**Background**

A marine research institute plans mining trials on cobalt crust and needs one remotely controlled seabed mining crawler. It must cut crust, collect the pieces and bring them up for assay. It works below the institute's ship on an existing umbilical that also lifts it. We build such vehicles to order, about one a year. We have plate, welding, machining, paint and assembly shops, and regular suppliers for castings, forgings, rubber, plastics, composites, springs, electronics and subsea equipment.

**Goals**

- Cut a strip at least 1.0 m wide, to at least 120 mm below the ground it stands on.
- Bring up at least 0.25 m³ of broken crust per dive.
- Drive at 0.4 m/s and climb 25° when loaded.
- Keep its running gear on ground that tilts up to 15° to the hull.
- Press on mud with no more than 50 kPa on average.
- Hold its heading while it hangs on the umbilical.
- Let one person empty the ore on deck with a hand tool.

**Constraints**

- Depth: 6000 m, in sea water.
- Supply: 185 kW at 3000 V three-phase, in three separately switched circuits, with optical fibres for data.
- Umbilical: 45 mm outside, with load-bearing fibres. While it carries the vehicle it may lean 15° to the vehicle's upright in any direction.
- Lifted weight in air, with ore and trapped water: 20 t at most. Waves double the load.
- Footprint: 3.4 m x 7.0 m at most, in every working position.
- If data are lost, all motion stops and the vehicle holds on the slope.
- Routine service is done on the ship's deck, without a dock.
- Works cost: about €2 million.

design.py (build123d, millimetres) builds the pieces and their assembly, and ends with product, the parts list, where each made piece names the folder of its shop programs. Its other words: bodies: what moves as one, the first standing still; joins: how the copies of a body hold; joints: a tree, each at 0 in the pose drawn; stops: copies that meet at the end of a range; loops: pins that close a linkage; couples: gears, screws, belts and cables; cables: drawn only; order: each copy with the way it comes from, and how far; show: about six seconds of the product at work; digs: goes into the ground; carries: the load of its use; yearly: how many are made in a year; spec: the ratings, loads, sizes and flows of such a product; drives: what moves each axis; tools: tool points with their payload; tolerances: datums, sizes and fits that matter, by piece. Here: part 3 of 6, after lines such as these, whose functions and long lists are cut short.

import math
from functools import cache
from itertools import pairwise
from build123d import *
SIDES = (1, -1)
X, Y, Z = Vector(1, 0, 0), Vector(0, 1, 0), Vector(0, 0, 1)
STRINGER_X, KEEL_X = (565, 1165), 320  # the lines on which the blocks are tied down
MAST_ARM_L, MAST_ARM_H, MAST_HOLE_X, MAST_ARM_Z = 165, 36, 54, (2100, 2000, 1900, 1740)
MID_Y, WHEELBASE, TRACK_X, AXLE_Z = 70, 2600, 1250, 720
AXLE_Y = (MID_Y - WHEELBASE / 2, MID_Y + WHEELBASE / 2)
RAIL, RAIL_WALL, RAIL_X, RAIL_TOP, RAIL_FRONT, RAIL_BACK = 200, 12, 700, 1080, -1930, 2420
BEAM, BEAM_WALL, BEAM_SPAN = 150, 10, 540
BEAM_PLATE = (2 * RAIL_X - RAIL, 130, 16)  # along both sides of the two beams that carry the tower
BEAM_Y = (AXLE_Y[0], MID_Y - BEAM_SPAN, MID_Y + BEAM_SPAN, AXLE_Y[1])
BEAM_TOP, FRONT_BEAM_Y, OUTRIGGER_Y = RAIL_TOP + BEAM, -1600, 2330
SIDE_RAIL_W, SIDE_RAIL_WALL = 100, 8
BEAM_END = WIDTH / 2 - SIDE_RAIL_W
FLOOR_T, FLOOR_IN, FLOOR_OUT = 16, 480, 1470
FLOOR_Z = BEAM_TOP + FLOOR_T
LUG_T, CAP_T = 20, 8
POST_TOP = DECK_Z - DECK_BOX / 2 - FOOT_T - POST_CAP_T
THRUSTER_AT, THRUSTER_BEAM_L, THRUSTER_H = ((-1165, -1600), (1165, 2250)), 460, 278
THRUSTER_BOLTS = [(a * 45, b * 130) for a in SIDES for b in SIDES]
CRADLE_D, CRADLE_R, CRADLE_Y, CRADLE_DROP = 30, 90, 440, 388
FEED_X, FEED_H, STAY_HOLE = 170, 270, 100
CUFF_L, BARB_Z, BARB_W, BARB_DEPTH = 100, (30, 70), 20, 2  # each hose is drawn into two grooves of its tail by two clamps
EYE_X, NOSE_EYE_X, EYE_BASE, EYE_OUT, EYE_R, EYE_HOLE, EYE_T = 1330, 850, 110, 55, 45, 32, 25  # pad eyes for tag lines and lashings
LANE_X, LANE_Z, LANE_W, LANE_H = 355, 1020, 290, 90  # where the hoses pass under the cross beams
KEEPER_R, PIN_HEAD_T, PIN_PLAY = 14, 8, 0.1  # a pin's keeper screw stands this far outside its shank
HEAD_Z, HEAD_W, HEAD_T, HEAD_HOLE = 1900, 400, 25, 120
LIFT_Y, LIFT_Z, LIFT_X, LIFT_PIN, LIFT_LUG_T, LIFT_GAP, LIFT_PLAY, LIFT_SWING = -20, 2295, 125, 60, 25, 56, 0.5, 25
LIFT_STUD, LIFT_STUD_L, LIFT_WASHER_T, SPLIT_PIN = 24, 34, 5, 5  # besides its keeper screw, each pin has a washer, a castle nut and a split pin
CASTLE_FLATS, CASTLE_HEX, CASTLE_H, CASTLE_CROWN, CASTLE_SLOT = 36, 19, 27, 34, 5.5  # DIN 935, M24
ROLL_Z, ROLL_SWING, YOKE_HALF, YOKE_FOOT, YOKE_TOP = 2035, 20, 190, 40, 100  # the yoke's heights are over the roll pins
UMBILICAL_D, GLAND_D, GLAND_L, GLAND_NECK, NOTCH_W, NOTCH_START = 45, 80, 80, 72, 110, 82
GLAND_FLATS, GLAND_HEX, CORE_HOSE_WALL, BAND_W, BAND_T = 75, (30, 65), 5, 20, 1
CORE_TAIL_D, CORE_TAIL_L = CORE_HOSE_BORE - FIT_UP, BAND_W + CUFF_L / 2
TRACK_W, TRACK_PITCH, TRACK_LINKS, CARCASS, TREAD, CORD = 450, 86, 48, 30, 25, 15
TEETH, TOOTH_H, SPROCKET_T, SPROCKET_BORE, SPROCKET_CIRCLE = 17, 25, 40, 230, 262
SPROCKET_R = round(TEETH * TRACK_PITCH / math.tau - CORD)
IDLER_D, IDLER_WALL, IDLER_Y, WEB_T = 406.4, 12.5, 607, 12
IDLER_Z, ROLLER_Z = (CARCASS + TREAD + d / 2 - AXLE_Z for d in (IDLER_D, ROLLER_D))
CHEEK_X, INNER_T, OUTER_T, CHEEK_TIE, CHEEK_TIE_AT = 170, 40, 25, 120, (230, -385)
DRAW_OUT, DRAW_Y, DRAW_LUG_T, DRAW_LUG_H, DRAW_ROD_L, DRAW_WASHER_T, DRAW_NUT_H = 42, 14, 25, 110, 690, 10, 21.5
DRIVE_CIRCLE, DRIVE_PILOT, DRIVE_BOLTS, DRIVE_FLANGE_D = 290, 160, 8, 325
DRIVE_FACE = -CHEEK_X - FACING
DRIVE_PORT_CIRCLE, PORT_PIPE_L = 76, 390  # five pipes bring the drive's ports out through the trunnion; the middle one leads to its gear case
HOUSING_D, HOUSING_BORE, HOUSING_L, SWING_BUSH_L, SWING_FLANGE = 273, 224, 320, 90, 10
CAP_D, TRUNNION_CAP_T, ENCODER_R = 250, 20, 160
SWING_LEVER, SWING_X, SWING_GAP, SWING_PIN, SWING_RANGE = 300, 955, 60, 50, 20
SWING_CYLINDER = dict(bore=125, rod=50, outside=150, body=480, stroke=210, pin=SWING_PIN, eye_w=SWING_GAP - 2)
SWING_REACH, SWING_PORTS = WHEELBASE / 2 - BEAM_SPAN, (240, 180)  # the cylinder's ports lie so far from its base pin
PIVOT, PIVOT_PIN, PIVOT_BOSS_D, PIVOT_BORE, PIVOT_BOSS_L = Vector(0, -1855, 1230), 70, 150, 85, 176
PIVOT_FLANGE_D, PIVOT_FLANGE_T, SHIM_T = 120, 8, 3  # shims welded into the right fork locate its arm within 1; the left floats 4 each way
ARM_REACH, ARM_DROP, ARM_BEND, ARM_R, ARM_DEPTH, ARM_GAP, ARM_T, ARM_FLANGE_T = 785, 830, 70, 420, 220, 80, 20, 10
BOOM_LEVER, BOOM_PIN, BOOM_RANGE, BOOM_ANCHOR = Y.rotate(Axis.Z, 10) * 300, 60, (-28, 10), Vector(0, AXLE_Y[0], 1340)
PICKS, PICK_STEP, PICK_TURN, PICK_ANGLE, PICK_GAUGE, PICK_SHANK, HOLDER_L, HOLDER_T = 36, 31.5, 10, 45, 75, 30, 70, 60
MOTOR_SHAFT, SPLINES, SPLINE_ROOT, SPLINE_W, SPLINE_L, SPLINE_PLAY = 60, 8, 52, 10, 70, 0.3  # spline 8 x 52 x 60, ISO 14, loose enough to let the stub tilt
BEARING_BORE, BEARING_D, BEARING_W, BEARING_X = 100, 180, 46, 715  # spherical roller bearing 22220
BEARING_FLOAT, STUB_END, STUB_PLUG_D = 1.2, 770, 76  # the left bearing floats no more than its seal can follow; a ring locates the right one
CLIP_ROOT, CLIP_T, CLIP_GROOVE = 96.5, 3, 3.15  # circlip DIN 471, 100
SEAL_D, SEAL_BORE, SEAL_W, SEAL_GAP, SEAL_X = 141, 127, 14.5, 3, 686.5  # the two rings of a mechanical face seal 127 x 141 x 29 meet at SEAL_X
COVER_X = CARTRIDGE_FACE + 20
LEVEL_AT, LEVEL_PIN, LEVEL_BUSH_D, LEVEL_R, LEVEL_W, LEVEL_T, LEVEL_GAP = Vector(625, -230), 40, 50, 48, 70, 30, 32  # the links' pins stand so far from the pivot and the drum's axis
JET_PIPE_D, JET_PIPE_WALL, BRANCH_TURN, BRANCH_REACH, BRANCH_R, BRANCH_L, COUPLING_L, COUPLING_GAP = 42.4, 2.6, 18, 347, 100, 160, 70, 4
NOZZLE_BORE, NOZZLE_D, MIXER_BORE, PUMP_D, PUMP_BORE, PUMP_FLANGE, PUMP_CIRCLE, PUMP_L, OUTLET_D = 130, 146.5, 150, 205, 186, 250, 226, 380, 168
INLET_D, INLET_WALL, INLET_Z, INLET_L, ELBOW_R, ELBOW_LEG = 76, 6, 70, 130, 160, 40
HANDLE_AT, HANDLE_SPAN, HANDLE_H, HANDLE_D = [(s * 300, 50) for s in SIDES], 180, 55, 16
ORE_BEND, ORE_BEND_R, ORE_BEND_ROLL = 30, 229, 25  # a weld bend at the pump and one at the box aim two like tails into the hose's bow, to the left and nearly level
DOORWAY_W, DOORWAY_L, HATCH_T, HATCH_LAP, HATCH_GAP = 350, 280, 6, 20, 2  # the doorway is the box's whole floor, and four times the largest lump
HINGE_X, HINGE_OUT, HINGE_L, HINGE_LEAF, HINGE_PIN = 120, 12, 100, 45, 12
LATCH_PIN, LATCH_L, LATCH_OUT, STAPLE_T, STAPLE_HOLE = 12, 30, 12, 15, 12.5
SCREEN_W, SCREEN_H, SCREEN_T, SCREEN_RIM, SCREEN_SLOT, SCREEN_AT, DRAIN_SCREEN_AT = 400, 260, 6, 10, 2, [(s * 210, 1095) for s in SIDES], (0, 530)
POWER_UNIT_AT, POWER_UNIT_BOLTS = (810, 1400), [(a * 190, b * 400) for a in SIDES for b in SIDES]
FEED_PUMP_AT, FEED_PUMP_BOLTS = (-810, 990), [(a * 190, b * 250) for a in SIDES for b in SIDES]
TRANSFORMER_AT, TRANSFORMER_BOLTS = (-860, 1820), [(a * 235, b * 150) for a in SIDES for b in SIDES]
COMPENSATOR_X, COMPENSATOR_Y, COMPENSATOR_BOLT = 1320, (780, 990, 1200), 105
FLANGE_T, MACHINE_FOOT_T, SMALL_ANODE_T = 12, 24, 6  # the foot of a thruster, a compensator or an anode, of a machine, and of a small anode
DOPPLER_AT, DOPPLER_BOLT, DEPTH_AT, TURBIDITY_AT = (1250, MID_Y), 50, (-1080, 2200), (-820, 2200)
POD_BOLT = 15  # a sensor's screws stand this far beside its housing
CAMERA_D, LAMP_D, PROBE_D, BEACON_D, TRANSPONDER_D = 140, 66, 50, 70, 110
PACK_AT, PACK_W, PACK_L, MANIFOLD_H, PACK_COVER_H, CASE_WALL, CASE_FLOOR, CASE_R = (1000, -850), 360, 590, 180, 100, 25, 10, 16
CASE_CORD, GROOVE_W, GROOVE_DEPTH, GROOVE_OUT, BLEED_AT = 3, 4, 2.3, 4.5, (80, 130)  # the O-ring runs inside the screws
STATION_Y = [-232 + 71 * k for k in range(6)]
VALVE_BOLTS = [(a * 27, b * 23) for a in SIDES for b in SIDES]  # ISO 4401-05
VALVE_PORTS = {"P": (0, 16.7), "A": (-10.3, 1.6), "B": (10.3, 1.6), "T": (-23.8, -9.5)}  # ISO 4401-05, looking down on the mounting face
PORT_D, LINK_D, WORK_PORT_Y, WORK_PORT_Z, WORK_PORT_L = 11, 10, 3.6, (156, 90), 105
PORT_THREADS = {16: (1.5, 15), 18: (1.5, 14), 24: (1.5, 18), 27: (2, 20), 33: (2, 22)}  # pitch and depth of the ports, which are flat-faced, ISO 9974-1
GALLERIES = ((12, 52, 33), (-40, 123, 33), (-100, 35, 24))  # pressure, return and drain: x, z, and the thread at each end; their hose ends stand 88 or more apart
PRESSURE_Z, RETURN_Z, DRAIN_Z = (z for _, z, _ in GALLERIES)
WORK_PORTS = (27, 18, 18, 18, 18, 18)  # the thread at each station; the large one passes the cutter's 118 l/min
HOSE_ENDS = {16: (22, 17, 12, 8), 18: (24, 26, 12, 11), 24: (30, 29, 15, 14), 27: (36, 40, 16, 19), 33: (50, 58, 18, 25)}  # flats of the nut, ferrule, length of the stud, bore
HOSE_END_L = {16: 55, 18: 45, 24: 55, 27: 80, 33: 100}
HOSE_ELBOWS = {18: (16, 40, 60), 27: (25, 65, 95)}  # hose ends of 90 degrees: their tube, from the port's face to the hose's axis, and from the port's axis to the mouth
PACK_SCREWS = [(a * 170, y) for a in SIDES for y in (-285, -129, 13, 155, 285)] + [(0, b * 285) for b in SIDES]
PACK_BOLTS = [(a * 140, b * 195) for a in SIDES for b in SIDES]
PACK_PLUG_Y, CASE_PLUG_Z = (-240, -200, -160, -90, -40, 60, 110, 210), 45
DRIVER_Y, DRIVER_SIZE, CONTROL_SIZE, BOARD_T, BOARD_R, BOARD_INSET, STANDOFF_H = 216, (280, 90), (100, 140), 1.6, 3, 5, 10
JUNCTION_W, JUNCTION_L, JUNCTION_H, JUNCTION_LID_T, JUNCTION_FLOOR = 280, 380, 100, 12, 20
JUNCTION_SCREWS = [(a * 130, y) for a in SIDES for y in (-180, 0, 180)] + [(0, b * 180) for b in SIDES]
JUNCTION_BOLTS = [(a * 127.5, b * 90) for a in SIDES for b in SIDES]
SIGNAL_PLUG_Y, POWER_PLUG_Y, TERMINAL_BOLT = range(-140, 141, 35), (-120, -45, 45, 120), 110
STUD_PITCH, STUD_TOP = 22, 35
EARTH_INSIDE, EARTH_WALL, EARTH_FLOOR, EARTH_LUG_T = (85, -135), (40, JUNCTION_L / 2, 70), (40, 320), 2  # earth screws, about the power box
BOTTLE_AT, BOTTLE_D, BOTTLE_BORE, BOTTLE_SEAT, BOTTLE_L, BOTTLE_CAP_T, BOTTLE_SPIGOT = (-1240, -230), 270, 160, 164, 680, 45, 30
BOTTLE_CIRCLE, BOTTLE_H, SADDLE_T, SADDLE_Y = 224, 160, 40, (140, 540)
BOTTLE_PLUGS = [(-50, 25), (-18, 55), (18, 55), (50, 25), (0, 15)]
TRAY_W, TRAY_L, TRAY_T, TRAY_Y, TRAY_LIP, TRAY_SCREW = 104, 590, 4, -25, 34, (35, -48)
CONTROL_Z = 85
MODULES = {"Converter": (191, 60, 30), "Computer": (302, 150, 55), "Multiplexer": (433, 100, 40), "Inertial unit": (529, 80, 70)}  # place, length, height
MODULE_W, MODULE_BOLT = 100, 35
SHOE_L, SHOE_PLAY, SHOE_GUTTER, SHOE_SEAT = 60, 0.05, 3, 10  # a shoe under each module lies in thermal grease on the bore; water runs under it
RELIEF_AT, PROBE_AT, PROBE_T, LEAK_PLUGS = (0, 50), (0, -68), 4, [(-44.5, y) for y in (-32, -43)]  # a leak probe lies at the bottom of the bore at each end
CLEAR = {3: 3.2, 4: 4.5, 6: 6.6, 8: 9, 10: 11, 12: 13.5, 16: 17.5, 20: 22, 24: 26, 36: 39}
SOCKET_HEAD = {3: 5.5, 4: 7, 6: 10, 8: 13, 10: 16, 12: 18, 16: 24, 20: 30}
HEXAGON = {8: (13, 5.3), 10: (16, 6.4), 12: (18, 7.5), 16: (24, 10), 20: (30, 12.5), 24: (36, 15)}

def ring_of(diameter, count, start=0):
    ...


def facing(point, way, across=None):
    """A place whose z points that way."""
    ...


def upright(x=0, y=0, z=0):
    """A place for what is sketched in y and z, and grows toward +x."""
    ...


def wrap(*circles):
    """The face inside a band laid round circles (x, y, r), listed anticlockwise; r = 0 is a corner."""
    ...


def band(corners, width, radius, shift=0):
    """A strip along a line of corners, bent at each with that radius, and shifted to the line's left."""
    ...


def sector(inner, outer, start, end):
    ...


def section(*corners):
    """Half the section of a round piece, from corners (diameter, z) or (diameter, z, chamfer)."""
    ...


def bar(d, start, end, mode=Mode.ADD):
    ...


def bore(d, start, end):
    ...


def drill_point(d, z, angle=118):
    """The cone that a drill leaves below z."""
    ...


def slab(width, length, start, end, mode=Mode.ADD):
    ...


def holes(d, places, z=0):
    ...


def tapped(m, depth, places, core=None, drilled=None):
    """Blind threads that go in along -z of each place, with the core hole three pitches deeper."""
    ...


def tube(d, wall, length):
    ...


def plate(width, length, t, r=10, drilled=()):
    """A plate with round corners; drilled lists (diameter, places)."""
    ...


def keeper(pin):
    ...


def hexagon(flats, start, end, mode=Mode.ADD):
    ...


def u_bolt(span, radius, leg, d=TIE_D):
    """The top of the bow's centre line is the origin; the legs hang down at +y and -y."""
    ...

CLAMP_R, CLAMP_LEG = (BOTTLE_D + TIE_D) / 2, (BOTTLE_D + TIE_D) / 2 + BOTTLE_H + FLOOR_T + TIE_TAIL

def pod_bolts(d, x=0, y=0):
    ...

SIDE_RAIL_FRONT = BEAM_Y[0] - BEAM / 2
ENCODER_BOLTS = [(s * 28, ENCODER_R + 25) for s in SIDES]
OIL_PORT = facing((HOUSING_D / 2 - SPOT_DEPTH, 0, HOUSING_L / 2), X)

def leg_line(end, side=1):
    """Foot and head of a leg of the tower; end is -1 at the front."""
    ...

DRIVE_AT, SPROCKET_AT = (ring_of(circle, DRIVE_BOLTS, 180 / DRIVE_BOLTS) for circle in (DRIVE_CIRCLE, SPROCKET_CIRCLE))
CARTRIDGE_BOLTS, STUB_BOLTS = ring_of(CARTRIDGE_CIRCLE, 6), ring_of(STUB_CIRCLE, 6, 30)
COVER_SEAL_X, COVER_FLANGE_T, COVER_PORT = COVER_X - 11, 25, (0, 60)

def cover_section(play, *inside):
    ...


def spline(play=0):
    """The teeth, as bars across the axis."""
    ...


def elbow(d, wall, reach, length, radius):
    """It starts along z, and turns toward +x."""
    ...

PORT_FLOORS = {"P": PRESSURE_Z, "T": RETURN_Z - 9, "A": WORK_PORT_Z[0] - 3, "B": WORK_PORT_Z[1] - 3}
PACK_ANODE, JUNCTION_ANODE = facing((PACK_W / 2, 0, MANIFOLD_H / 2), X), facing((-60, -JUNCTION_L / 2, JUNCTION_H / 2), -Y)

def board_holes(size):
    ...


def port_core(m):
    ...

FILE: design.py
def make_manifold():
    """Galleries for pressure, return and drain run from end to end; A, B and the drain of each station come out on the -x side."""
    with BuildPart() as part:
        slab(PACK_W, PACK_L, 0, MANIFOLD_H)
        for x, z, m in GALLERIES:
            holes(port_core(m), [facing((x, 0, z), Y)])
            tapped(m, PORT_THREADS[m][1], [facing((x, s * PACK_L / 2, z), Y * s) for s in SIDES], port_core(m), PACK_L / 2)
        for port, floor_z in PORT_FLOORS.items():
            with Locations(*[Vector(VALVE_PORTS[port]) + Y * station for station in STATION_Y]):
                bore(PORT_D, floor_z, MANIFOLD_H)
                drill_point(PORT_D, floor_z, 140)
        for port, z in zip("AB", WORK_PORT_Z):
            x = VALVE_PORTS[port][0]
            for station, m in zip(STATION_Y, WORK_PORTS):
                tapped(m, PORT_THREADS[m][1], [facing((-PACK_W / 2, station + WORK_PORT_Y, z), -X)], port_core(m), WORK_PORT_L)
                with Locations(facing((x, station + WORK_PORT_Y, z), -X)):
                    bore(LINK_D, -3, PACK_W)
                    drill_point(LINK_D, -3)
                    drill_point(port_core(m), PACK_W / 2 + x - WORK_PORT_L)
        tapped(16, PORT_THREADS[16][1], [facing((-PACK_W / 2, station + WORK_PORT_Y, DRAIN_Z), -X) for station in STATION_Y], port_core(16), PACK_W / 2 + GALLERIES[2][0])
        tapped(6, 14, [(x, y + station, MANIFOLD_H) for station in STATION_Y for x, y in VALVE_BOLTS])
        tapped(10, 24, [(x, y, MANIFOLD_H) for x, y in PACK_SCREWS])
        tapped(3, 8, [(x, y + DRIVER_Y, MANIFOLD_H) for x, y in board_holes(DRIVER_SIZE)])
        tapped(12, 24, [facing((x, y, 0), -Z) for x, y in PACK_BOLTS])
        tapped(8, 14, [PACK_ANODE])
    return part.part


def rim_line(width, length, z, out=GROOVE_OUT):
    """A line round a case's rim, so far outside its pocket."""
    a, b = (side / 2 - CASE_WALL - CASE_R for side in (width, length))
    return Pos(0, 0, z) * wrap(*[(p * a, q * b, CASE_R + out) for p, q in ((1, -1), (1, 1), (-1, 1), (-1, -1))]).outer_wire()


def case(width, length, height, floor_t, plugs):
    """A tub that is open at the top; plugs lists the threads in its walls as (diameter, side, y)."""
    with BuildPart() as part:
        add(plate(width, length, height, 12))
        with BuildSketch(Plane.XY.offset(floor_t)):
            RectangleRounded(width - 2 * CASE_WALL, length - 2 * CASE_WALL, CASE_R)
        extrude(amount=height, mode=Mode.SUBTRACT)
        outer, inner = (rim_line(width, length, height, GROOVE_OUT + s * GROOVE_W / 2) for s in SIDES)
        extrude(Face(outer, [inner]), GROOVE_DEPTH, -Z, mode=Mode.SUBTRACT)
        for d, side, y in plugs:
            with Locations(facing((side * width / 2, y, CASE_PLUG_Z), X * side)):
                bore(d, -CASE_WALL, 0)
    return part.part


def make_pack_cover():
    with BuildPart() as part:
        add(case(PACK_W, PACK_L, PACK_COVER_H, CASE_FLOOR, [(16, 1, y) for y in PACK_PLUG_Y]))
        holes(CLEAR[10], PACK_SCREWS)
        holes(10, [BLEED_AT])
    return part.part


SIGNAL_PLUGS = [(16, side, y) for side in SIDES for y in SIGNAL_PLUG_Y if side > 0 or y]
POWER_PLUGS = [(24, -1, y) for y in POWER_PLUG_Y[1:]] + [(16, -1, POWER_PLUG_Y[0]), (16, 1, POWER_PLUG_Y[3]), (36, 1, POWER_PLUG_Y[1])]


def junction_box(plugs):
    with BuildPart() as part:
        add(case(JUNCTION_W, JUNCTION_L, JUNCTION_H, JUNCTION_FLOOR, plugs))
        tapped(8, 20, [(x, y, JUNCTION_H) for x, y in JUNCTION_SCREWS] + [facing((x, y, 0), -Z) for x, y in JUNCTION_BOLTS])
        tapped(4, 10, [(0, s * TERMINAL_BOLT, JUNCTION_FLOOR) for s in SIDES])
        tapped(8, 14, [JUNCTION_ANODE])
    return part.part


def make_signal_box():
    return junction_box(SIGNAL_PLUGS)


EARTH_SEATS = [Pos(*EARTH_INSIDE, JUNCTION_FLOOR) * Rot(0, 0, 90), facing(EARTH_WALL, Y, -Z)]


def make_power_box():
    with BuildPart() as part:
        add(junction_box(POWER_PLUGS))
        tapped(6, 12, EARTH_SEATS)
    return part.part


def make_junction_lid():
    return plate(JUNCTION_W, JUNCTION_L, JUNCTION_LID_T, 12, [(CLEAR[8], JUNCTION_SCREWS), (10, [BLEED_AT])])


BOTTLE_BOLTS = ring_of(BOTTLE_CIRCLE, 4, 45)
TRAY_SCREWS = [(s * TRAY_SCREW[0], TRAY_SCREW[1]) for s in SIDES]
BOTTLE_SEAL_Z = (9, 21)


def make_bottle_tube():
    depth = BOTTLE_SPIGOT + 3
    with BuildPart() as part:
        revolve(section((BOTTLE_SEAT, 0, 2), (BOTTLE_D, 0, 2), (BOTTLE_D, BOTTLE_L, 2), (BOTTLE_SEAT, BOTTLE_L, 2), (BOTTLE_SEAT, BOTTLE_L - depth), (BOTTLE_BORE, BOTTLE_L - depth),
                        (BOTTLE_BORE, depth), (BOTTLE_SEAT, depth)), Axis.Z)
        tapped(10, 20, [facing(at, -Z) for at in BOTTLE_BOLTS] + [at + Z * BOTTLE_L for at in BOTTLE_BOLTS])
    return part.part


@cache
def bottle_cap():
    spigot, root = BOTTLE_SEAT - 0.08, BOTTLE_SEAT - 6.6
    grooves = [corner for z in BOTTLE_SEAL_Z for corner in ((spigot, z - 2.5), (root, z - 2.5), (root, z + 2.5), (spigot, z + 2.5))]
    with BuildPart() as part:
        revolve(section((0, -BOTTLE_CAP_T), (BOTTLE_D, -BOTTLE_CAP_T, 3), (BOTTLE_D, 0, 1), (spigot, 0), *grooves, (spigot, BOTTLE_SPIGOT, 1), (0, BOTTLE_SPIGOT)), Axis.Z)
        holes(CLEAR[10], BOTTLE_BOLTS)
    return part.part


def make_blind_cap():
    with BuildPart() as part:
        add(bottle_cap())
        tapped(16, 22, [facing((*RELIEF_AT, -BOTTLE_CAP_T), -Z)], port_core(16), BOTTLE_CAP_T + BOTTLE_SPIGOT)
    return part.part


def make_connector_cap():
    with BuildPart() as part:
        add(bottle_cap())
        tapped(16, 22, [facing((x, y, -BOTTLE_CAP_T), -Z) for x, y in BOTTLE_PLUGS], 14.5, BOTTLE_CAP_T + BOTTLE_SPIGOT)
        tapped(6, 14, [(x, y, BOTTLE_SPIGOT) for x, y in TRAY_SCREWS])
        tapped(4, 10, [(*PROBE_AT, BOTTLE_SPIGOT)])
    return part.part


def make_tray():
    """Sketched along the bottle's axis and upward; z runs across it."""
    deck, half = TRAY_Y - TRAY_T / 2, TRAY_T / 2
    with BuildPart() as part:
        extrude(band([(half, TRAY_Y - TRAY_LIP), (half, deck), (TRAY_L - half, deck), (TRAY_L - half, TRAY_Y - TRAY_LIP)], TRAY_T, 2 * TRAY_T), TRAY_W / 2, Z, both=True)
        holes(CLEAR[6], [facing((0, y, x), X) for x, y in TRAY_SCREWS])
        holes(3, [facing((CONTROL_Z + y, 0, x), Y) for x, y in board_holes(CONTROL_SIZE)])
        holes(CLEAR[4], [facing((z, 0, s * MODULE_BOLT), Y) for z, _, _ in MODULES.values() for s in SIDES])
    return part.part


def make_tray_guide():
    with BuildPart() as part:
        revolve(section((0, 0), (BOTTLE_BORE - 1, 0, 1), (BOTTLE_BORE - 1, 15, 2), (0, 15)), Axis.Z)
        holes(6, TRAY_SCREWS)
        holes(4, [PROBE_AT])
    return part.part


SHOE_TOP, SHOE_SCREWS = TRAY_Y - TRAY_T, [(s * MODULE_BOLT, TRAY_Y - TRAY_T - SHOE_SEAT, SHOE_L / 2) for s in SIDES]


def make_heat_shoe():
    """Sketched about the bottle's axis."""
    with BuildPart() as part:
        with BuildSketch():
            Circle(BOTTLE_BORE / 2 - SHOE_PLAY)
            with Locations((0, SHOE_TOP)):
                Rectangle(TRAY_W, BOTTLE_BORE / 2 - SHOE_GUTTER + SHOE_TOP, align=(Align.CENTER, Align.MAX), mode=Mode.INTERSECT)
        extrude(amount=SHOE_L)
        with Locations(*[facing(at, -Y) for at in SHOE_SCREWS]):
            bore(8, 0, BOTTLE_BORE / 2)
            bore(CLEAR[4], -SHOE_SEAT, 0)
    return part.part


def make_bottle_saddle():
    """Sketched about the bottle's axis."""
    with BuildPart() as part:
        with BuildSketch():
            with Locations((0, -BOTTLE_H)):
                Rectangle(2 * CLAMP_R + 36, BOTTLE_H - 70, align=(Align.CENTER, Align.MIN))
            Circle(BOTTLE_D / 2, mode=Mode.SUBTRACT)
        extrude(amount=SADDLE_T)
        holes(CLEAR[12], [facing((s * CLAMP_R, 0, SADDLE_T / 2), Y) for s in SIDES])
    return part.part


def make_bottle_clamp():
    return u_bolt(2 * CLAMP_R, CLAMP_R, CLAMP_LEG)


def make_driver_board():
    return plate(*DRIVER_SIZE, BOARD_T, BOARD_R, [(CLEAR[3], board_holes(DRIVER_SIZE))])


def make_control_board():
    return plate(*CONTROL_SIZE, BOARD_T, BOARD_R, [(CLEAR[3], board_holes(CONTROL_SIZE))])


# ---------------------------------------------------------------- bought parts

def make_cap_screw(m, length):
    head = SOCKET_HEAD[m]
    with BuildPart() as part:
        revolve(section((0, -length), (m, -length, min(0.6, 0.12 * m)), (m, 0), (head, 0), (head, m, 0.06 * head), (0, m)), Axis.Z)
        hexagon(0.8 * m, 0.45 * m, m, Mode.SUBTRACT)
    return part.part


def make_hex_bolt(m, length):
    with BuildPart() as part:
        revolve(section((0, -length), (m, -length, 0.6), (m, 0), (0, 0)), Axis.Z)
        hexagon(HEXAGON[m][0], 0, HEXAGON[m][1])
    return part.part


def make_draw_rod():
    with BuildPart() as part:
        revolve(section((0, 0), (24, 0, 1), (24, DRAW_ROD_L, 2), (0, DRAW_ROD_L)), Axis.Z)
    return part.part


def make_nut(m, flats, height, collar=0):
    with BuildPart() as part:
        hexagon(flats, 0, height)
        if collar:
            bar(flats - 2, height, height + collar)
        holes(m, [(0, 0)])
    return part.part


def make_castle_nut():
    with BuildPart() as part:
        hexagon(CASTLE_FLATS, 0, CASTLE_HEX)
        bar(CASTLE_CROWN, CASTLE_HEX, CASTLE_H)
        with PolarLocations(0, 3):
            slab(CASTLE_SLOT, CASTLE_FLATS, CASTLE_HEX, CASTLE_H, Mode.SUBTRACT)
        holes(LIFT_STUD, [(0, 0)])
    return part.part


def make_split_pin():
    """It lies along z about its middle, with its legs spread."""
    d, half = SPLIT_PIN - 0.4, CASTLE_CROWN / 2
    with BuildPart() as part:
        bar(d, -half - 3, half + 2)
        with Locations(facing((0, 0, half + d), Y)):
            add(Pos(0, 0, -d / 2) * tube(2 * d, d / 2, d))
        for s in SIDES:
            with Locations(Pos(0, 0, -half - 2.5) * Rot(0, s * 60, 0)):
                slab(d / 2, d - 1, -12, 0)
    return part.part


def make_o_ring(inside, cord):
    with BuildPart() as part:
        Torus((inside + cord) / 2, cord / 2)
    return part.part


def make_case_seal(width, length, height):
    line = rim_line(width, length, height - GROOVE_DEPTH + CASE_CORD / 2)
    with BuildPart() as part:
        with BuildSketch(Plane(line @ 0, z_dir=line % 0)):
            Circle(CASE_CORD / 2)
        sweep(path=line)
    return part.part


def make_circlip():
    with BuildPart() as part:
        extrude(sector(CLIP_ROOT / 2, CLIP_ROOT / 2 + 9, 8, 352), CLIP_T, Z)
    return part.part


def make_hose_clamp(spigot, hose):
    # The clamp and the length of hose inside it are one solid
    middle = CUFF_L / 2 - BARB_Z[0]
    with BuildPart() as part:
        bar(hose, 0, CUFF_L / 2)
        bar(hose + 3, middle - BARB_W / 2, middle + BARB_W / 2)
        with Locations(facing((0, hose / 2 + 7, middle), X)):
            bar(16, -25, 25)
        bore(spigot, 0, CUFF_L / 2)
    return part.part


def make_hose_band():
    # The band and the length of hose inside it are one solid
    return tube(UMBILICAL_D + 2 * BAND_T, (UMBILICAL_D - CORE_TAIL_D) / 2 + BAND_T, BAND_W)


def make_pipe_coupling():
    with BuildPart() as part:
        bar(JET_PIPE_D + 18, 0, COUPLING_L)
        for z in (18, COUPLING_L - 18):
            with Locations(facing((-JET_PIPE_D / 2 - 13, 0, z), Y)):
                bar(13, -25, 25)
        bore(JET_PIPE_D, 0, COUPLING_L)
    return part.part


def make_screen_panel():
    with BuildPart() as part:
        with BuildSketch():
            Rectangle(SCREEN_W, SCREEN_H)
            with GridLocations(2 * SCREEN_SLOT, 0, (SCREEN_W - 2 * SCREEN_RIM) // (2 * SCREEN_SLOT), 1):
                Rectangle(SCREEN_SLOT, SCREEN_H - 2 * SCREEN_RIM, mode=Mode.SUBTRACT)
        extrude(amount=SCREEN_T)
    return part.part


def make_hinge_leaf():
    """The leaf on the box, with its two knuckles and the pin."""
    with BuildPart() as part:
        with Locations((-HINGE_LEAF / 2, HATCH_T / 2 - HINGE_OUT)):
            slab(HINGE_LEAF, HATCH_T, -HINGE_L / 2, HINGE_L / 2)
        bar(2 * HINGE_OUT - 2, -HINGE_L / 2, HINGE_L / 2)
        slab(2 * HINGE_OUT + 2, 2 * HINGE_OUT + 2, -HINGE_L / 4 - 0.5, HINGE_L / 4 + 0.5, Mode.SUBTRACT)
        bar(HINGE_PIN, -HINGE_L / 2, HINGE_L / 2)
    return part.part


def make_hinge_flap():
    with BuildPart() as part:
        with Locations((HINGE_LEAF / 2, HATCH_T * 1.5 - HINGE_OUT)):
            slab(HINGE_LEAF, HATCH_T, -HINGE_L / 4, HINGE_L / 4)
        bar(2 * HINGE_OUT - 2, -HINGE_L / 4, HINGE_L / 4)
        holes(HINGE_PIN + 0.2, [(0, 0)])
    return part.part


def make_door_pin():
    return make_hex_bolt(LATCH_PIN, LATCH_L)


def make_lid_handle():
    with BuildPart() as part:
        add(u_bolt(HANDLE_SPAN, 25, HANDLE_H, HANDLE_D))
        with Locations(*[(0, s * HANDLE_SPAN / 2) for s in SIDES]):
            bore(8, -HANDLE_H, 16 - HANDLE_H)
    return part.part


def make_earth_lug():
    with BuildPart() as part:
        extrude(wrap((0, 0, 7), (20, 0, 4)), EARTH_LUG_T, Z)
        with Locations(facing((0, 0, 4), X)):
            bar(8, 12, 24)
        holes(CLEAR[6], [(0, 0)])
    return part.part


def make_standoff():
    with BuildPart() as part:
        hexagon(5.5, 0, STANDOFF_H)
        bar(3, -5, 0)
        bore(3, STANDOFF_H - 7, STANDOFF_H)
    return part.part


def make_fitting(m, flats, body, length, depth=12, way=None):
    """A connector with its plug, or a hose end: thread, hexagon and body, hollow for what runs through it."""
    with BuildPart() as part:
        bar(m, -depth, 0)
        hexagon(flats, 0, 10)
        if length:
            bar(body, 10, length)
            bore(way or m / 2, -depth, length)
    return part.part


def make_hose_end(m):
    """Stud, swivel nut and crimped ferrule."""
    (flats, ferrule, depth, way), length = HOSE_ENDS[m], HOSE_END_L[m]
    with BuildPart() as part:
        bar(m, -depth, 0.4 * length)
        hexagon(flats, 0, 0.3 * length)
        bar(ferrule, 0.4 * length, length)
        bore(way, -depth, length)
    return part.part


def make_hose_elbow(m):
    """Stud, swivel nut, a swept steel bend and the crimped ferrule, which points to +x."""
    (flats, ferrule, depth, way), (d, reach, leg), length = HOSE_ENDS[m], HOSE_ELBOWS[m], HOSE_END_L[m]
    bend = elbow(d, (d - way) / 2, reach, leg, 1.5 * d)
    with BuildPart() as part:
        bar(m, -depth, 0)
        hexagon(flats, 0, 0.3 * length)
        bore(way, -depth, 0.3 * length)
        with Locations(facing((leg, 0, reach), -X)):
            bar(ferrule, 0, 0.6 * length)
            bore(way, 0, 0.6 * length)
        add(bend)
    return part.part


def make_ore_bend():
    """It starts along z, and turns toward +x."""
    with BuildPart() as part:
        with BuildSketch():
            Circle(OUTLET_D / 2)
            Circle(MIXER_BORE / 2, mode=Mode.SUBTRACT)
        revolve(axis=Axis((ORE_BEND_R, 0, 0), Y), revolution_arc=ORE_BEND)
    return part.part


def make_relief_valve():
    with BuildPart() as part:
        add(make_fitting(16, 22, 0, 0, 18))
        revolve(section((0, 10), (20, 10), (20, 24, 2), (0, 24)), Axis.Z)
        hexagon(6, 20, 24, Mode.SUBTRACT)
    return part.part


def make_leak_probe():
    """About its screw; the contacts are on its -y edge."""
    with BuildPart() as part:
        with Locations((0, -2)):
            slab(16, 17, 0, PROBE_T)
        holes(CLEAR[4], [(0, 0)])
    return part.part


def make_port_pipe():
    with BuildPart() as part:
        add(make_fitting(18, 24, 16, PORT_PIPE_L))
        hexagon(24, PORT_PIPE_L - 22, PORT_PIPE_L)
        bore(18, PORT_PIPE_L - PORT_THREADS[18][1], PORT_PIPE_L)
        holes(11, [(0, 0)])
    return part.part


def track_line(grow):
    return wrap((-IDLER_Y, IDLER_Z, IDLER_D / 2 + grow), (IDLER_Y, IDLER_Z, IDLER_D / 2 + grow), (0, 0, SPROCKET_R + grow))


def make_rubber_track():
    """Sketched in y and z. Between its steel cores, each with two guide horns, are the windows for the sprocket."""
    line = track_line(CORD).outer_wire()
    top = line.param_at_point((0, SPROCKET_R + CORD, 0))

    def link(k):
        at = (top + k / TRACK_LINKS) % 1
        return facing(line.position_at(at), line.tangent_at(at).cross(Z), Z)

    with BuildPart() as part:
        extrude(track_line(CARCASS) - track_line(0), TRACK_W / 2, Z, both=True)
        with Locations(*[link(k + (s > 0) / 2) * Pos(s * 125, 0) for k in range(TRACK_LINKS) for s in SIDES]):
            slab(TRACK_W / 2 - 25, 44, 5, CARCASS + TREAD - CORD - 0.001)
        with Locations(*[link(k + 0.5) * Pos(s * 38, 0) for k in range(TRACK_LINKS) for s in SIDES]):
            slab(24, 34, -CORD - 36, -5)
        with Locations(*[link(k) for k in range(TRACK_LINKS)]):
            slab(SPROCKET_T + 6, 52, -CORD - 3, CARCASS - CORD + 1, Mode.SUBTRACT)
    return part.part


DRIVE_TAIL, DRIVE_PORTS = -CHEEK_X - 210, ring_of(DRIVE_PORT_CIRCLE, 4, 28) + [Vector()]


def make_drive_case():
    """z is the track unit's x."""
    with BuildPart() as part:
        revolve(section((0, DRIVE_TAIL), (144, DRIVE_TAIL, 6), (144, -CHEEK_X - 25), (DRIVE_PILOT - 0.08, -CHEEK_X - 25, 1), (DRIVE_PILOT - 0.08, DRIVE_FACE), (DRIVE_FLANGE_D, DRIVE_FACE),
                        (DRIVE_FLANGE_D, 28 - CHEEK_X, 2), (240, 28 - CHEEK_X), (240, -90), (270, -80), (270, -61), (150, -61), (150, 120), (0, 120)), Axis.Z)
        holes(16, DRIVE_AT)
        with Locations(*DRIVE_PORTS):
            bore(18, DRIVE_TAIL, DRIVE_TAIL + 15)
    return part.part


def make_drive_hub():
    face = -SPROCKET_T / 2
    with BuildPart() as part:
        revolve(section((150.1, -60), (270, -60), (270, face - 30), (296, face - 30, 2), (296, face), (SPROCKET_BORE - 0.08, face), (SPROCKET_BORE - 0.08, 25), (222, 28), (222, 160, 8), (170, 160),
                        (170, 170, 3), (0, 170), (0, 120.2), (150.1, 120.2)), Axis.Z)
        with Locations(*SPROCKET_AT):
            bore(16, face - 30, face)
        for at in ring_of(110, 2):  # oil plugs
            with Locations(at):
                bar(24, 170, 176)
    return part.part


RAM_BLOCK_W = 56
SWING_SEATS = [facing((0, SWING_CYLINDER["outside"] / 2 + 34, z), Y) for z in SWING_PORTS]


def eye(pin, eye_w, z):
    with Locations(facing((0, 0, z), X)):
        bar(1.8 * pin + 10, -eye_w / 2, eye_w / 2)

def make_barrel(bore, rod, outside, body, stroke, pin, eye_w, ports=()):
    """A cylinder lies along z from its base pin; the valve block with its ports and plug is on +y."""
    with BuildPart() as part:
        revolve(section((0, 0), (eye_w - 4, 0), (eye_w - 4, 95), (outside, 95, 4), (outside, body - 45), (outside + 8, body - 45), (outside + 8, body, 4), (rod + 0.1, body), (rod + 0.1, 180 + stroke),
                        (bore, 180 + stroke), (bore, 130), (0, 130)), Axis.Z)
        eye(pin, eye_w, 0)
        with Locations((0, outside / 2 + 14)):
            slab(RAM_BLOCK_W, 40, 150, 270)
        for seat in ports:
            with Locations(seat):
                bar(18, -PORT_THREADS[18][1], 0, Mode.SUBTRACT)
        holes(pin, [facing((0, 0, 0), X)])
    return part.part


def make_rod(reach, low, bore, rod, outside, body, stroke, pin, eye_w):
    """reach: from pin to pin as drawn; low: how far it can go in from there."""
    with BuildPart() as part:
        bar(rod, 130 + low, reach)
        bar(bore - 0.1, 130 + low, 180 + low)
        eye(pin, eye_w, reach)
        holes(pin, [facing((0, 0, reach), X)])
    return part.part


RACEWAY_D = 160


def make_inner_ring():
    """It is drawn with its rollers."""
    with BuildPart() as part:
        bar(BEARING_D, 0, BEARING_W)
        with Locations((0, 0, BEARING_W / 2)):
            Sphere(RACEWAY_D / 2 - 0.03, mode=Mode.INTERSECT)
        bore(BEARING_BORE, 0, BEARING_W)
    return part.part


def make_outer_ring():
    with BuildPart() as part:
        revolve(section((0, 0), (BEARING_D, 0, 1), (BEARING_D, BEARING_W, 1), (0, BEARING_W)), Axis.Z)
        with Locations((0, 0, BEARING_W / 2)):
            Sphere(RACEWAY_D / 2, mode=Mode.SUBTRACT)
    return part.part


MOTOR_END = COVER_X + 310
MOTOR_OIL_PORT = facing((0, 90, COVER_X + 90), Y)  # it leads to the flange's face, in front of the motor's own seal


def make_cutter_motor():
    face = COVER_X + COVER_FLANGE_T
    with BuildPart() as part:
        revolve(cover_section(0, (170, face), (170, face + 100), (200, face + 110), (200, MOTOR_END - 70), (186, MOTOR_END - 70), (186, MOTOR_END, 8), (0, MOTOR_END), (0, face + 100),
                              (MOTOR_SHAFT + 0.05, face + 100), (MOTOR_SHAFT + 0.05, COVER_X - 10)), Axis.Z)
        holes(CLEAR[16], CARTRIDGE_BOLTS, COVER_X)
        with Locations((0, 95)):
            slab(100, 50, MOTOR_END - 68, MOTOR_END - 8)
        with Locations(MOTOR_OIL_PORT):
            bar(34, -20, 0)
            bore(16, -15, 0)
    return part.part


def make_cutter_motor_shaft():
    with BuildPart() as part:
        revolve(section((0, STUB_END - SPLINE_L), (SPLINE_ROOT - SPLINE_PLAY, STUB_END - SPLINE_L, 2), (SPLINE_ROOT - SPLINE_PLAY, STUB_END + 3),
                        (MOTOR_SHAFT - 0.04, STUB_END + 3), (MOTOR_SHAFT - 0.04, COVER_X + COVER_FLANGE_T + 99.8), (0, COVER_X + COVER_FLANGE_T + 99.8)), Axis.Z)
        extrude(Pos(0, 0, STUB_END + 3) * spline(SPLINE_PLAY), SPLINE_L, -Z)
        bar(MOTOR_SHAFT + 15, STUB_END + 0.5, COVER_X - 10.2)
    return part.part


def make_face_seal_ring():
    """A hard iron ring with its lapped face at z = 0, and a ramp for the toric ring behind its flange."""
    with BuildPart() as part:
        revolve(section((SEAL_BORE, 0.5), (SEAL_D - 6, 0), (SEAL_D, 0), (SEAL_D, 2.5), (SEAL_D - 4, 3.5), (SEAL_BORE + 4.5, SEAL_W), (SEAL_BORE, SEAL_W)), Axis.Z)
    return part.part


def make_pick():
    with BuildPart() as part:
        revolve(section((0, -HOLDER_L - 4), (PICK_SHANK + 0.04, -HOLDER_L - 4, 2), (PICK_SHANK + 0.04, 0), (56, 0), (56, 12), (44, 20), (28, 54), (18, 56), (18, 64),
                        (2, PICK_GAUGE - 0.5), (0, PICK_GAUGE - 0.5)), Axis.Z)
    return part.part


def make_thruster():
    """The duct lies about z, and the foot toward -y."""
    with BuildPart() as part:
        with BuildSketch(Plane.XZ):
            with BuildLine():
                Polyline((215, 90), (208, -110), (200, -110), (194, -30), (194, 50), (199, 90))
                ThreePointArc((199, 90), (222, 112), (232, 96))
                Line((232, 96), (215, 90))
            make_face()
        revolve(axis=Axis.Z)
        revolve(section((30.1, 31), (110, 31), (130, 70), (130, 250, 20), (0, 250), (0, 100), (30.1, 100)), Axis.Z)
        for angle in (30, 150, 270):
            with Locations(Rot(0, 0, angle) * Pos(132, 0)):
                slab(146, 12, 55, 88)
        with Locations((0, -236, 0)):
            Box(60, 64, 130)
        with Locations((0, FLANGE_T / 2 - THRUSTER_H, 0)):
            Box(310, FLANGE_T, 130)
        with Locations(*[facing((y, -THRUSTER_H, x), Y) for x, y in THRUSTER_BOLTS]):
            bore(CLEAR[12], 0, FLANGE_T)
    return part.part


def make_propeller():
    blade = [(30, 50, 55), (100, 105, 32), (150, 135, 22), (178, 125, 18)]  # radius, chord, pitch angle
    with BuildPart() as part:
        revolve(section((0, -75), (40, -68), (84, -35), (100, 30), (30, 30), (30, 99.8), (0, 99.8)), Axis.Z)
        for turn in (90, 210, 330):
            loft([Rot(0, 0, turn) * upright(r) * Rot(0, 0, angle) * Face(Wire.make_ellipse(chord / 2, 6)) for r, chord, angle in blade])
    return part.part


def machine_feet(bolts, top):
    x = max(x for x, _ in bolts)
    with Locations(*[(0, y) for y in sorted({y for _, y in bolts})]):
        slab(2 * x + 50, 100, 0, MACHINE_FOOT_T)
        slab(2 * x - 180, 60, MACHINE_FOOT_T, top)
    with Locations(*bolts):
        bore(CLEAR[16], 0, MACHINE_FOOT_T)


def make_power_unit():
    with BuildPart() as part:
        with Locations(facing((0, 0, 250), Y)):
            bar(420, -520, 520)
            for y in (-550, 510):
                bar(444, y, y + 40)
            for y in range(-300, 301, 75):
                bar(436, y - 10, y + 10)
            bar(300, -700, -550)
        with Locations((0, -860)):
            slab(250, 320, 120, 380)
            slab(120, 200, 380, 430)
        with Locations((0, 600)):
            slab(220, 100, 170, 330)
        machine_feet(POWER_UNIT_BOLTS, 110)
    return part.part


FEED_OUTLET = Vector(280, -385, FEED_H)


def make_feed_pump():
    with BuildPart() as part:
        with Locations(facing((0, 0, 190), Y)):
            bar(290, -230, 480)
            bar(230, -330, -230)
            bar(340, -440, -330)
            bar(200, -560, -440)
        with Locations(facing((0, FEED_OUTLET.Y, FEED_H), X)):
            bar(INLET_D, 0, FEED_OUTLET.X)
            for z in BARB_Z:
                with Locations((0, 0, FEED_OUTLET.X - z - BARB_W / 2)):
                    add(tube(INLET_D + 2, BARB_DEPTH + 1, BARB_W), mode=Mode.SUBTRACT)
        with Locations((0, 380)):
            slab(120, 120, 300, 380)
        machine_feet(FEED_PUMP_BOLTS, 90)
    return part.part


def make_transformer():
    with BuildPart() as part:
        with Locations((0, 0, 40)):
            add(plate(380, 420, 380, 30))
        slab(410, 450, 420, 440)
        for y in range(-150, 151, 60):
            with Locations((0, y)):
                slab(410, 8, 110, 390)
        machine_feet(TRANSFORMER_BOLTS, 45)
    return part.part


def make_compensator():
    with BuildPart() as part:
        revolve(section((0, 0), (170, 0), (170, 150), (184, 150), (184, 176), (150, 176), (150, 380, 12), (30, 380), (30, 420), (0, 420)), Axis.Z)
        slab(2 * COMPENSATOR_BOLT + 34, 50, 0, FLANGE_T)
        holes(CLEAR[12], [(s * COMPENSATOR_BOLT, 0) for s in SIDES])
    return part.part


def make_anode():
    with BuildPart() as part:
        revolve(section((CLEAR[12], 0), (150, 0), (136, 32, 5), (46, 32), (44, FLANGE_T), (CLEAR[12], FLANGE_T)), Axis.Z)
    return part.part


def make_small_anode():
    with BuildPart() as part:
        revolve(section((CLEAR[8], 0), (70, 0), (64, 20, 3), (28, 20), (26, SMALL_ANODE_T), (CLEAR[8], SMALL_ANODE_T)), Axis.Z)
    return part.part


def make_valve():
    with BuildPart() as part:
        slab(100, 69, 0, 40)
        slab(40, 60, 40, 72)
        with Locations(facing((0, 0, 33), X)):
            for s in SIDES:
                bar(56, s * 50, s * 130)
                bar(30, s * 130, s * 145)
        holes(CLEAR[6], VALVE_BOLTS)
    return part.part


def make_terminals():
    with BuildPart() as part:
        slab(35, 2 * TERMINAL_BOLT + 24, 0, 4)
        for y in range(-84, 85, 24):
            with Locations((0, y)):
                slab(60, 22, 4, 50)
        holes(CLEAR[4], [(0, s * TERMINAL_BOLT) for s in SIDES])
    return part.part


def make_stud_block():
    """Three circuits of three studs each, with barriers between them."""
    with BuildPart() as part:
        slab(35, 2 * TERMINAL_BOLT + 24, 0, 4)
        slab(60, 9 * STUD_PITCH + 3, 0, STUD_TOP - 15)
        with GridLocations(0, STUD_PITCH, 1, 10):
            slab(60, 3, 0, STUD_TOP + 5)
        with GridLocations(0, STUD_PITCH, 1, 9):
            slab(40, 10, 0, STUD_TOP)
        holes(CLEAR[4], [(0, s * TERMINAL_BOLT) for s in SIDES])
    return part.part


def make_module(name):
    _, length, height = MODULES[name]
    with BuildPart() as part:
        add(plate(MODULE_W, length, height, 4))
        with Locations(*[(s * MODULE_BOLT, 0) for s in SIDES]):
            bore(4, 0, 9)
    return part.part


def pod_foot(d):
    slab(d + 2 * POD_BOLT + 24, 44, 0, 8)
    with Locations(*pod_bolts(d)):
        bore(CLEAR[8], 0, 8)


def pod_axis(height, tilt):
    """On the housing's axis, looking toward -y and away from the foot."""
    return Pos(0, 0, height) * Rot(90 - tilt, 0, 0)


CAMERA_POD, LAMP_POD = (CAMERA_D, 150, 165, 25), (LAMP_D, 100, 135, 25)  # diameter, length, height, tilt


def make_pod(d, length, height, tilt):
    with BuildPart() as part:
        pod_foot(d)
        slab(30, 40, 8, height)
        with Locations(pod_axis(height, tilt)):
            bar(0.86 * d, -length / 2, length / 2 - 20)
            bar(d, length / 2 - 20, length / 2)
            bar(20, -length / 2 - 25, -length / 2)
            bore(0.8 * d, length / 2 - 6, length / 2)
    return part.part


def make_pane(d, length, height, tilt):
    with BuildPart() as part:
        with Locations(pod_axis(height, tilt)):
            bar(0.8 * d, length / 2 - 6, length / 2 - 1)
    return part.part


def make_upright_sensor(d, height):
    with BuildPart() as part:
        revolve(section((0, 0), (0.85 * d, 0), (0.85 * d, height - 25), (d, height - 25), (d, height, 2), (0.8 * d, height), (0.8 * d, height - 8), (0.6 * d, height - 8),
                        (0.5 * d, height + 12), (0, height + 12)), Axis.Z)
        pod_foot(d)
    return part.part


def make_sonar():
    """It stands on the mast's face; y is up."""
    with BuildPart() as part:
        slab(2 * MAST_HOLE_X + 30, MAST_ARM_H, 0, 10)
        slab(40, MAST_ARM_H, 10, 60)
        with Locations(facing((0, 0, 85), Y)):
            bar(72, -130, 20)
            bar(84, 20, 55)
        holes(CLEAR[12], [(s * MAST_HOLE_X, 0) for s in SIDES])
    return part.part


def make_doppler_log():
    with BuildPart() as part:
        revolve(section((0, 0), (150, 0), (150, -130), (190, -140), (190, -170), (90, -200), (0, -200)), Axis.Z)
        with Locations(*[(0, s * DOPPLER_BOLT) for s in SIDES]):
            bore(8, -18, 0)
    return part.part


def make_swing_encoder():
    """Its nose reads a magnetic band on the trunnion cap's rim."""
    with BuildPart() as part:
        with Locations((0, ENCODER_BOLTS[0][1])):
            slab(80, 30, 0, 8)
        with Locations((0, (CAP_D / 2 + ENCODER_BOLTS[0][1]) / 2 + 10)):
            slab(32, ENCODER_BOLTS[0][1] - CAP_D / 2 - 10, 0, 70)
        with Locations((0, CAP_D / 2 + 11)):
            slab(24, 18, 50, 70)
        holes(CLEAR[8], ENCODER_BOLTS)
    return part.part


# ---------------------------------------------------------------- where each copy stands, and in what order

PLACES, BODIES, JOINS, JOINTS, LOOPS, COUPLES, DRIVES = {}, {"chassis": []}, [], [], [], [], []
FLIP = Rot(0, 180, 0)


def listed(vector):
    return [round(v, 3) + 0 for v in Vector(vector)]


class Station:
    """The vehicle, or a bench on which a group is built aside. Places and ways are given in its own frame."""

    def __init__(self, frame=Location(), body="chassis"):
        self.frame, self.body, self.steps = frame, body, []

    def bench(self, frame=Location(), body=None):
        return Station(self.frame * frame, body or self.body)

    def point(self, at):
        return (self.frame * Pos(Vector(at))).position

    def way(self, way):
        return self.point(way) - self.frame.position

    def copy(self, piece, place, body=None):
        PLACES.setdefault(piece, []).append(self.frame * place)
        name = f"{piece}-{len(PLACES[piece])}"
        BODIES.setdefault(body or self.body, []).append(name)
        return name

    def step(self, names, way=Z, travel=300, aside=None, **more):
        """aside: a second move, where the first doesn't lead into the open."""
        if aside:
            more = {"path": [listed(self.way(way) * travel), listed(self.way(aside))]}
        self.steps.append({"put": names, **(more or {"from": listed(self.way(way)), "travel": travel})})

    def put(self, piece, place, way=Z, travel=300, body=None, **joins):
        name = self.copy(piece, place, body)
        self.step([name], way, travel)
        JOINS.extend([name, other, how] for how, others in joins.items() for other in ([others] if isinstance(others, str) else others))
        return name

    def insert(self, piece, places, travel=60, body=None, aside=None):
        """Screws, nuts and fittings: each comes in along its own axis."""
        ways = {}
        for place in places:
            ways.setdefault(tuple(listed(place.z_axis.direction)), []).append(self.copy(piece, place, body))
        for way, names in ways.items():
            self.step(names, way, travel, aside)
        return [name for names in ways.values() for name in names]

    def unit(self, pieces, place, bodies, way=Z, travel=300, **more):
        """The fixed and the moving part of a bought unit."""
        names = [self.copy(piece, place, body) for piece, body in zip(pieces, bodies)]
        self.step(names, way, travel, **more)
        return names

    def fit(self, bench, name, way=Z, travel=600, aside=None):
        self.steps.append({"group": name, "steps": bench.steps})
        self.step(["@" + name], way, travel, aside)


def hinge(name, on, moves, at, **more):
    JOINTS.append({"name": name, "type": "hinge", "on": on, "moves": moves, "at": listed(at), "axis": [1, 0, 0], **more})


def on(z, places, frame=Location()):
    return [frame * Pos(Vector(place) + Z * z) for place in places]


def under(z, places, frame=Location()):
    return [place * FLIP for place in on(z, places, frame)]


def outward(side, x, y=0, z=0):
    """A place on that side of the vehicle whose z points outward and whose y points up."""
    return facing((side * x, y, z), X * side, Y * side)


def endwise(end, y, z, x=0):
    """A place whose z points toward the tail (1) or the nose (-1), and whose y points up."""
    return facing((x, y, z), Y * end, -X * end)


def clevis(station, piece, x, at, gap, t, way, weld):
    return [station.put(piece, upright(x + start, at.Y, at.Z), way, weld=weld) for start in (gap / 2, -gap / 2 - t)]


def pin(station, piece, d, place, travel, body=None, aside=None):
    station.insert(piece, [place], travel, body)
    station.insert("Bolt M10x20", [place * Pos(0, -keeper(d), PIN_HEAD_T)], 30, body, aside)


def ram(kind, name, base, end, low, sizes, lever, **path):
    """A cylinder from a pin of the chassis to a pin of the lever's body."""
    way = (end - base).normalized()
    pair = vehicle.unit((f"{kind} cylinder", f"{kind} rod"), facing(base, way, X if way.Y < 0 else -X), (f"{name} barrel", f"{name} rod"), **path)
    hinge(f"{name} cylinder pin", "chassis", f"{name} barrel", base)
    JOINTS.append({"name": f"{name} stroke", "type": "slide", "on": f"{name} barrel", "moves": f"{name} rod", "at": listed(base + way * sizes["body"]), "axis": listed(way),
                   "range": [-low, sizes["stroke"] - low]})
    LOOPS.append({"between": [f"{name} rod", lever], "at": listed(end), "axis": [1, 0, 0]})
    return pair


CORNERS = {f"{end} {hand}": (side, y) for end, y in zip(("front", "rear"), AXLE_Y) for hand, side in zip(("right", "left"), SIDES)}
vehicle = Station()


def housing_frame(y):
    """The oil port looks toward the vehicle's middle."""
    return upright(-HOUSING_L / 2) * Rot(0, 0, 180 * (y > MID_Y))


def weld_chassis():
    rail_z, beam_z = RAIL_TOP - RAIL / 2, BEAM_TOP - BEAM / 2
    first = vehicle.put("Front beam", upright(-RAIL / 2 - RAIL_X, FRONT_BEAM_Y, rail_z + RAIL))  # it lies on the rails, clear of the hood's links and hoses
    rails = {s: vehicle.put("Rail", facing((s * RAIL_X, RAIL_FRONT, rail_z), Y, X), -Z, weld=first) for s in SIDES}
    beams = [vehicle.put("Cross beam", upright(-BEAM_END, y, beam_z), weld=rails.values()) for y in BEAM_Y]
    housings = {}
    for corner, (s, y) in CORNERS.items():
        bench = vehicle.bench(Pos(s * RAIL_X, y, AXLE_Z))
        housings[corner] = bench.put("Swing housing", housing_frame(y))
        for way, x in ((X, RAIL / 2), (-X, -RAIL / 2 - LUG_T)):
            bench.put("Swing hanger", upright(x), way, weld=[housings[corner], rails[s]])
        vehicle.fit(bench, f"{corner} housing", -Z)
        inner = 1 if y < MID_Y else 2
        clevis(vehicle, "Swing anchor", s * SWING_X, Vector(0, BEAM_Y[inner], AXLE_Z + SWING_LEVER), SWING_GAP, LUG_T, -Z, beams[inner])
    for k in (1, 2):
        plates = [vehicle.put("Beam plate", endwise(end, BEAM_Y[k] + end * BEAM / 2, beam_z), Y * end, weld=beams[k]) for end in SIDES]
        for s in SIDES:
            vehicle.put("Hose hanger", endwise(-1, BEAM_Y[k] - BEAM / 2 - BEAM_PLATE[2], LANE_Z, s * LANE_X), -Z, weld=plates[1])
    vehicle.put("Hose cradle", facing((0, CRADLE_Y, RAIL_TOP - RAIL - CRADLE_DROP), -Z, Y), -Z, weld=rails.values())
    vehicle.put("Hose stay", facing((FEED_X, BEAM_Y[1] + LUG_T / 2, FLOOR_Z + FEED_H), -Y, X), weld=beams[1])
    nose = vehicle.put("Thruster beam", facing((THRUSTER_AT[0][0], SIDE_RAIL_FRONT, beam_z), -Y, X), -Y, weld=beams[0])
    vehicle.put("Thruster pad", Pos(*THRUSTER_AT[0], BEAM_TOP), weld=nose)
    for s, hand in zip(SIDES, ("Right", "Left")):
        for y, way in ((RAIL_FRONT, -Y), (RAIL_BACK, Y)):
            vehicle.put("Rail cap", facing((s * RAIL_X, y, rail_z), way, X), way, weld=rails[s])
        fork = clevis(vehicle, "Pivot lug", s * RAIL_X, PIVOT, RAIL, LUG_T, Z, rails[s])
        for end, cheek in zip(SIDES, fork if s > 0 else ()):
            vehicle.put("Pivot shim", Pos(RAIL_X, 0) * outward(end, RAIL / 2 - SHIM_T, PIVOT.Y, PIVOT.Z), Z, 200, weld=cheek)
        clevis(vehicle, "Boom anchor", s * RAIL_X, BOOM_ANCHOR, ARM_GAP, LUG_T, Z, [beams[0], rails[s]])
        clevis(vehicle, "Link anchor", s * LINK_X, LINK_TOP, LEVEL_GAP, LUG_T, -Y, beams[0])
        last = vehicle.put("Outrigger", outward(s, FLOOR_IN, OUTRIGGER_Y, beam_z), weld=rails[s])
        for way, y, beam in ((-Y, SIDE_RAIL_FRONT, beams[0]), (Y, OUTRIGGER_Y + BEAM / 2, last)):
            vehicle.put("Pad eye", facing((s * EYE_X - EYE_T / 2, y, beam_z), X, way.cross(X)), way, weld=beam)
        edge = vehicle.put("Side rail", facing((s * (BEAM_END + SIDE_RAIL_W / 2), SIDE_RAIL_FRONT, beam_z), Y, X), X * s, weld=[*beams, last])
        front = vehicle.put(f"{hand} front floor", Pos(0, 0, BEAM_TOP), weld=[*beams[:3], edge])
        rear = vehicle.put(f"{hand} rear floor", Pos(0, 0, BEAM_TOP), weld=[*beams[2:], last, edge])
        for y, floors in zip(BEAM_Y, ([front], [front], [front, rear], [rear])):
            post = vehicle.put("Post", Pos(s * STRINGER_X[1], y, FLOOR_Z), weld=floors)
            vehicle.put("Post cap", Pos(s * STRINGER_X[1], y, POST_TOP), weld=post)
    tower = []
    for a in SIDES:
        for end, piece, beam in zip(SIDES, ("Rear tower leg", "Front tower leg"), (beams[2], beams[1])):
            foot, head = leg_line(end, a)
            way = (head - foot).normalized()
            tower.append(vehicle.put(piece, facing(foot, way, way * way.Z - Z), weld=beam))
    head = vehicle.put("Tower head", Pos(0, LIFT_Y, HEAD_Z), weld=tower)
    for s in SIDES:
        for y in (LIFT_GAP / 2, -LIFT_GAP / 2 - LIFT_LUG_T):
            vehicle.put("Tower lug", endwise(s, LIFT_Y + s * (LIFT_X + y), ROLL_Z), weld=head)
    for corner, (s, y) in CORNERS.items():
        for end in SIDES:
            seat = outward(end, HOUSING_L / 2, y, AXLE_Z)
            vehicle.put("Swing bush", Pos(s * RAIL_X, 0) * seat, X * end, 120, press=housings[corner])
            vehicle.put("Swing seal", Pos(s * RAIL_X, 0) * seat * Pos(0, 0, -10), X * end, 40)
        vehicle.insert("Hose end M16", [Pos(s * RAIL_X, y, AXLE_Z) * housing_frame(y) * OIL_PORT], 30)


def fit_board(bench, piece, size, place):
    bench.insert("Standoff", on(0, board_holes(size), place), 20)
    bench.put(piece, place * Pos(0, 0, STANDOFF_H), place.z_axis.direction, 60)
    bench.insert("Screw M3x6", on(STANDOFF_H + BOARD_T, board_holes(size), place), 15)


def pack_frame(side):
    return Pos(side * PACK_AT[0], PACK_AT[1], FLOOR_Z) * Rot(0, 0, 90 - 90 * side)


PACK_TOP = MANIFOLD_H + PACK_COVER_H
POWER_OIL, SIGNAL_OIL = (1, POWER_PLUG_Y[-1]), (1, SIGNAL_PLUG_Y[-1])
BOTTLE_FRAME = facing((*BOTTLE_AT, FLOOR_Z + BOTTLE_H), Y, -X)


def fit_small_anodes(station, places):
    station.insert("Small anode", places, 30)
    station.insert("Bolt M8x16", [place * Pos(0, 0, SMALL_ANODE_T) for place in places], 30)


def fit_valve_pack(side):
    bench = vehicle.bench(pack_frame(side))
    bench.put("Manifold", Pos())
    bench.insert("Valve", on(MANIFOLD_H, [(0, y) for y in STATION_Y]), 100)
    bench.insert("Screw M6x50", on(MANIFOLD_H + 40, [(x, y + station) for station in STATION_Y for x, y in VALVE_BOLTS]))
    fit_board(bench, "Driver board", DRIVER_SIZE, Pos(0, DRIVER_Y, MANIFOLD_H))
    cover = bench.bench(Pos(0, 0, PACK_TOP) * FLIP)
    cover.put("Pack cover", Pos())
    cover.put("Pack seal", Pos(), travel=20)
    cover.insert("Bleed plug", under(0, [BLEED_AT]), 20)
    *plugs, oil = [outward(1, PACK_W / 2, y, CASE_PLUG_Z) for y in PACK_PLUG_Y[::side]]
    cover.insert("Connector", plugs, 30)  # their leads are long enough to be plugged into the board with the cover held clear of the valves
    cover.insert("Hose end M16", [oil], 30)
    bench.fit(cover, f"pack cover {side:+}", travel=150)
    bench.insert("Screw M10x120", on(PACK_TOP, PACK_SCREWS), 140)
    *drains, spare = [outward(-1, PACK_W / 2, y + WORK_PORT_Y, DRAIN_Z) for y in STATION_Y]
    bench.insert("Hose end M16", drains, 30)
    bench.insert("Hose end M16" if side > 0 else "Port plug M16", [spare], 30)  # the boom's cylinders have no drain
    for y, m in list(zip(STATION_Y, WORK_PORTS))[side > 0:]:  # the cutter's hoses bring their elbows
        bench.insert(f"Hose end M{m}", [outward(-1, PACK_W / 2, y + WORK_PORT_Y, z) for z in WORK_PORT_Z], 30)
    for piece, end in (("Hose end", side), ("Port plug", -side)):
        for x, z, m in GALLERIES:
            bench.insert(f"{piece} M{m}", [facing((x, end * PACK_L / 2, z), Y * end, Z)], 30)
    fit_small_anodes(bench, [PACK_ANODE])
    vehicle.fit(bench, f"valve pack {side:+}", travel=200, aside=Vector(-side * 60, 0, 400))
    vehicle.insert("Bolt M12x35", under(-FLOOR_T, PACK_BOLTS, pack_frame(side)))


def earth(station, places):
    station.insert("Earth lug", places, 20)
    station.insert("Screw M6x12", [place * Pos(0, 0, EARTH_LUG_T) for place in places], 20)


FRAME_EARTH = Pos(*EARTH_FLOOR) * Rot(0, 0, -90)
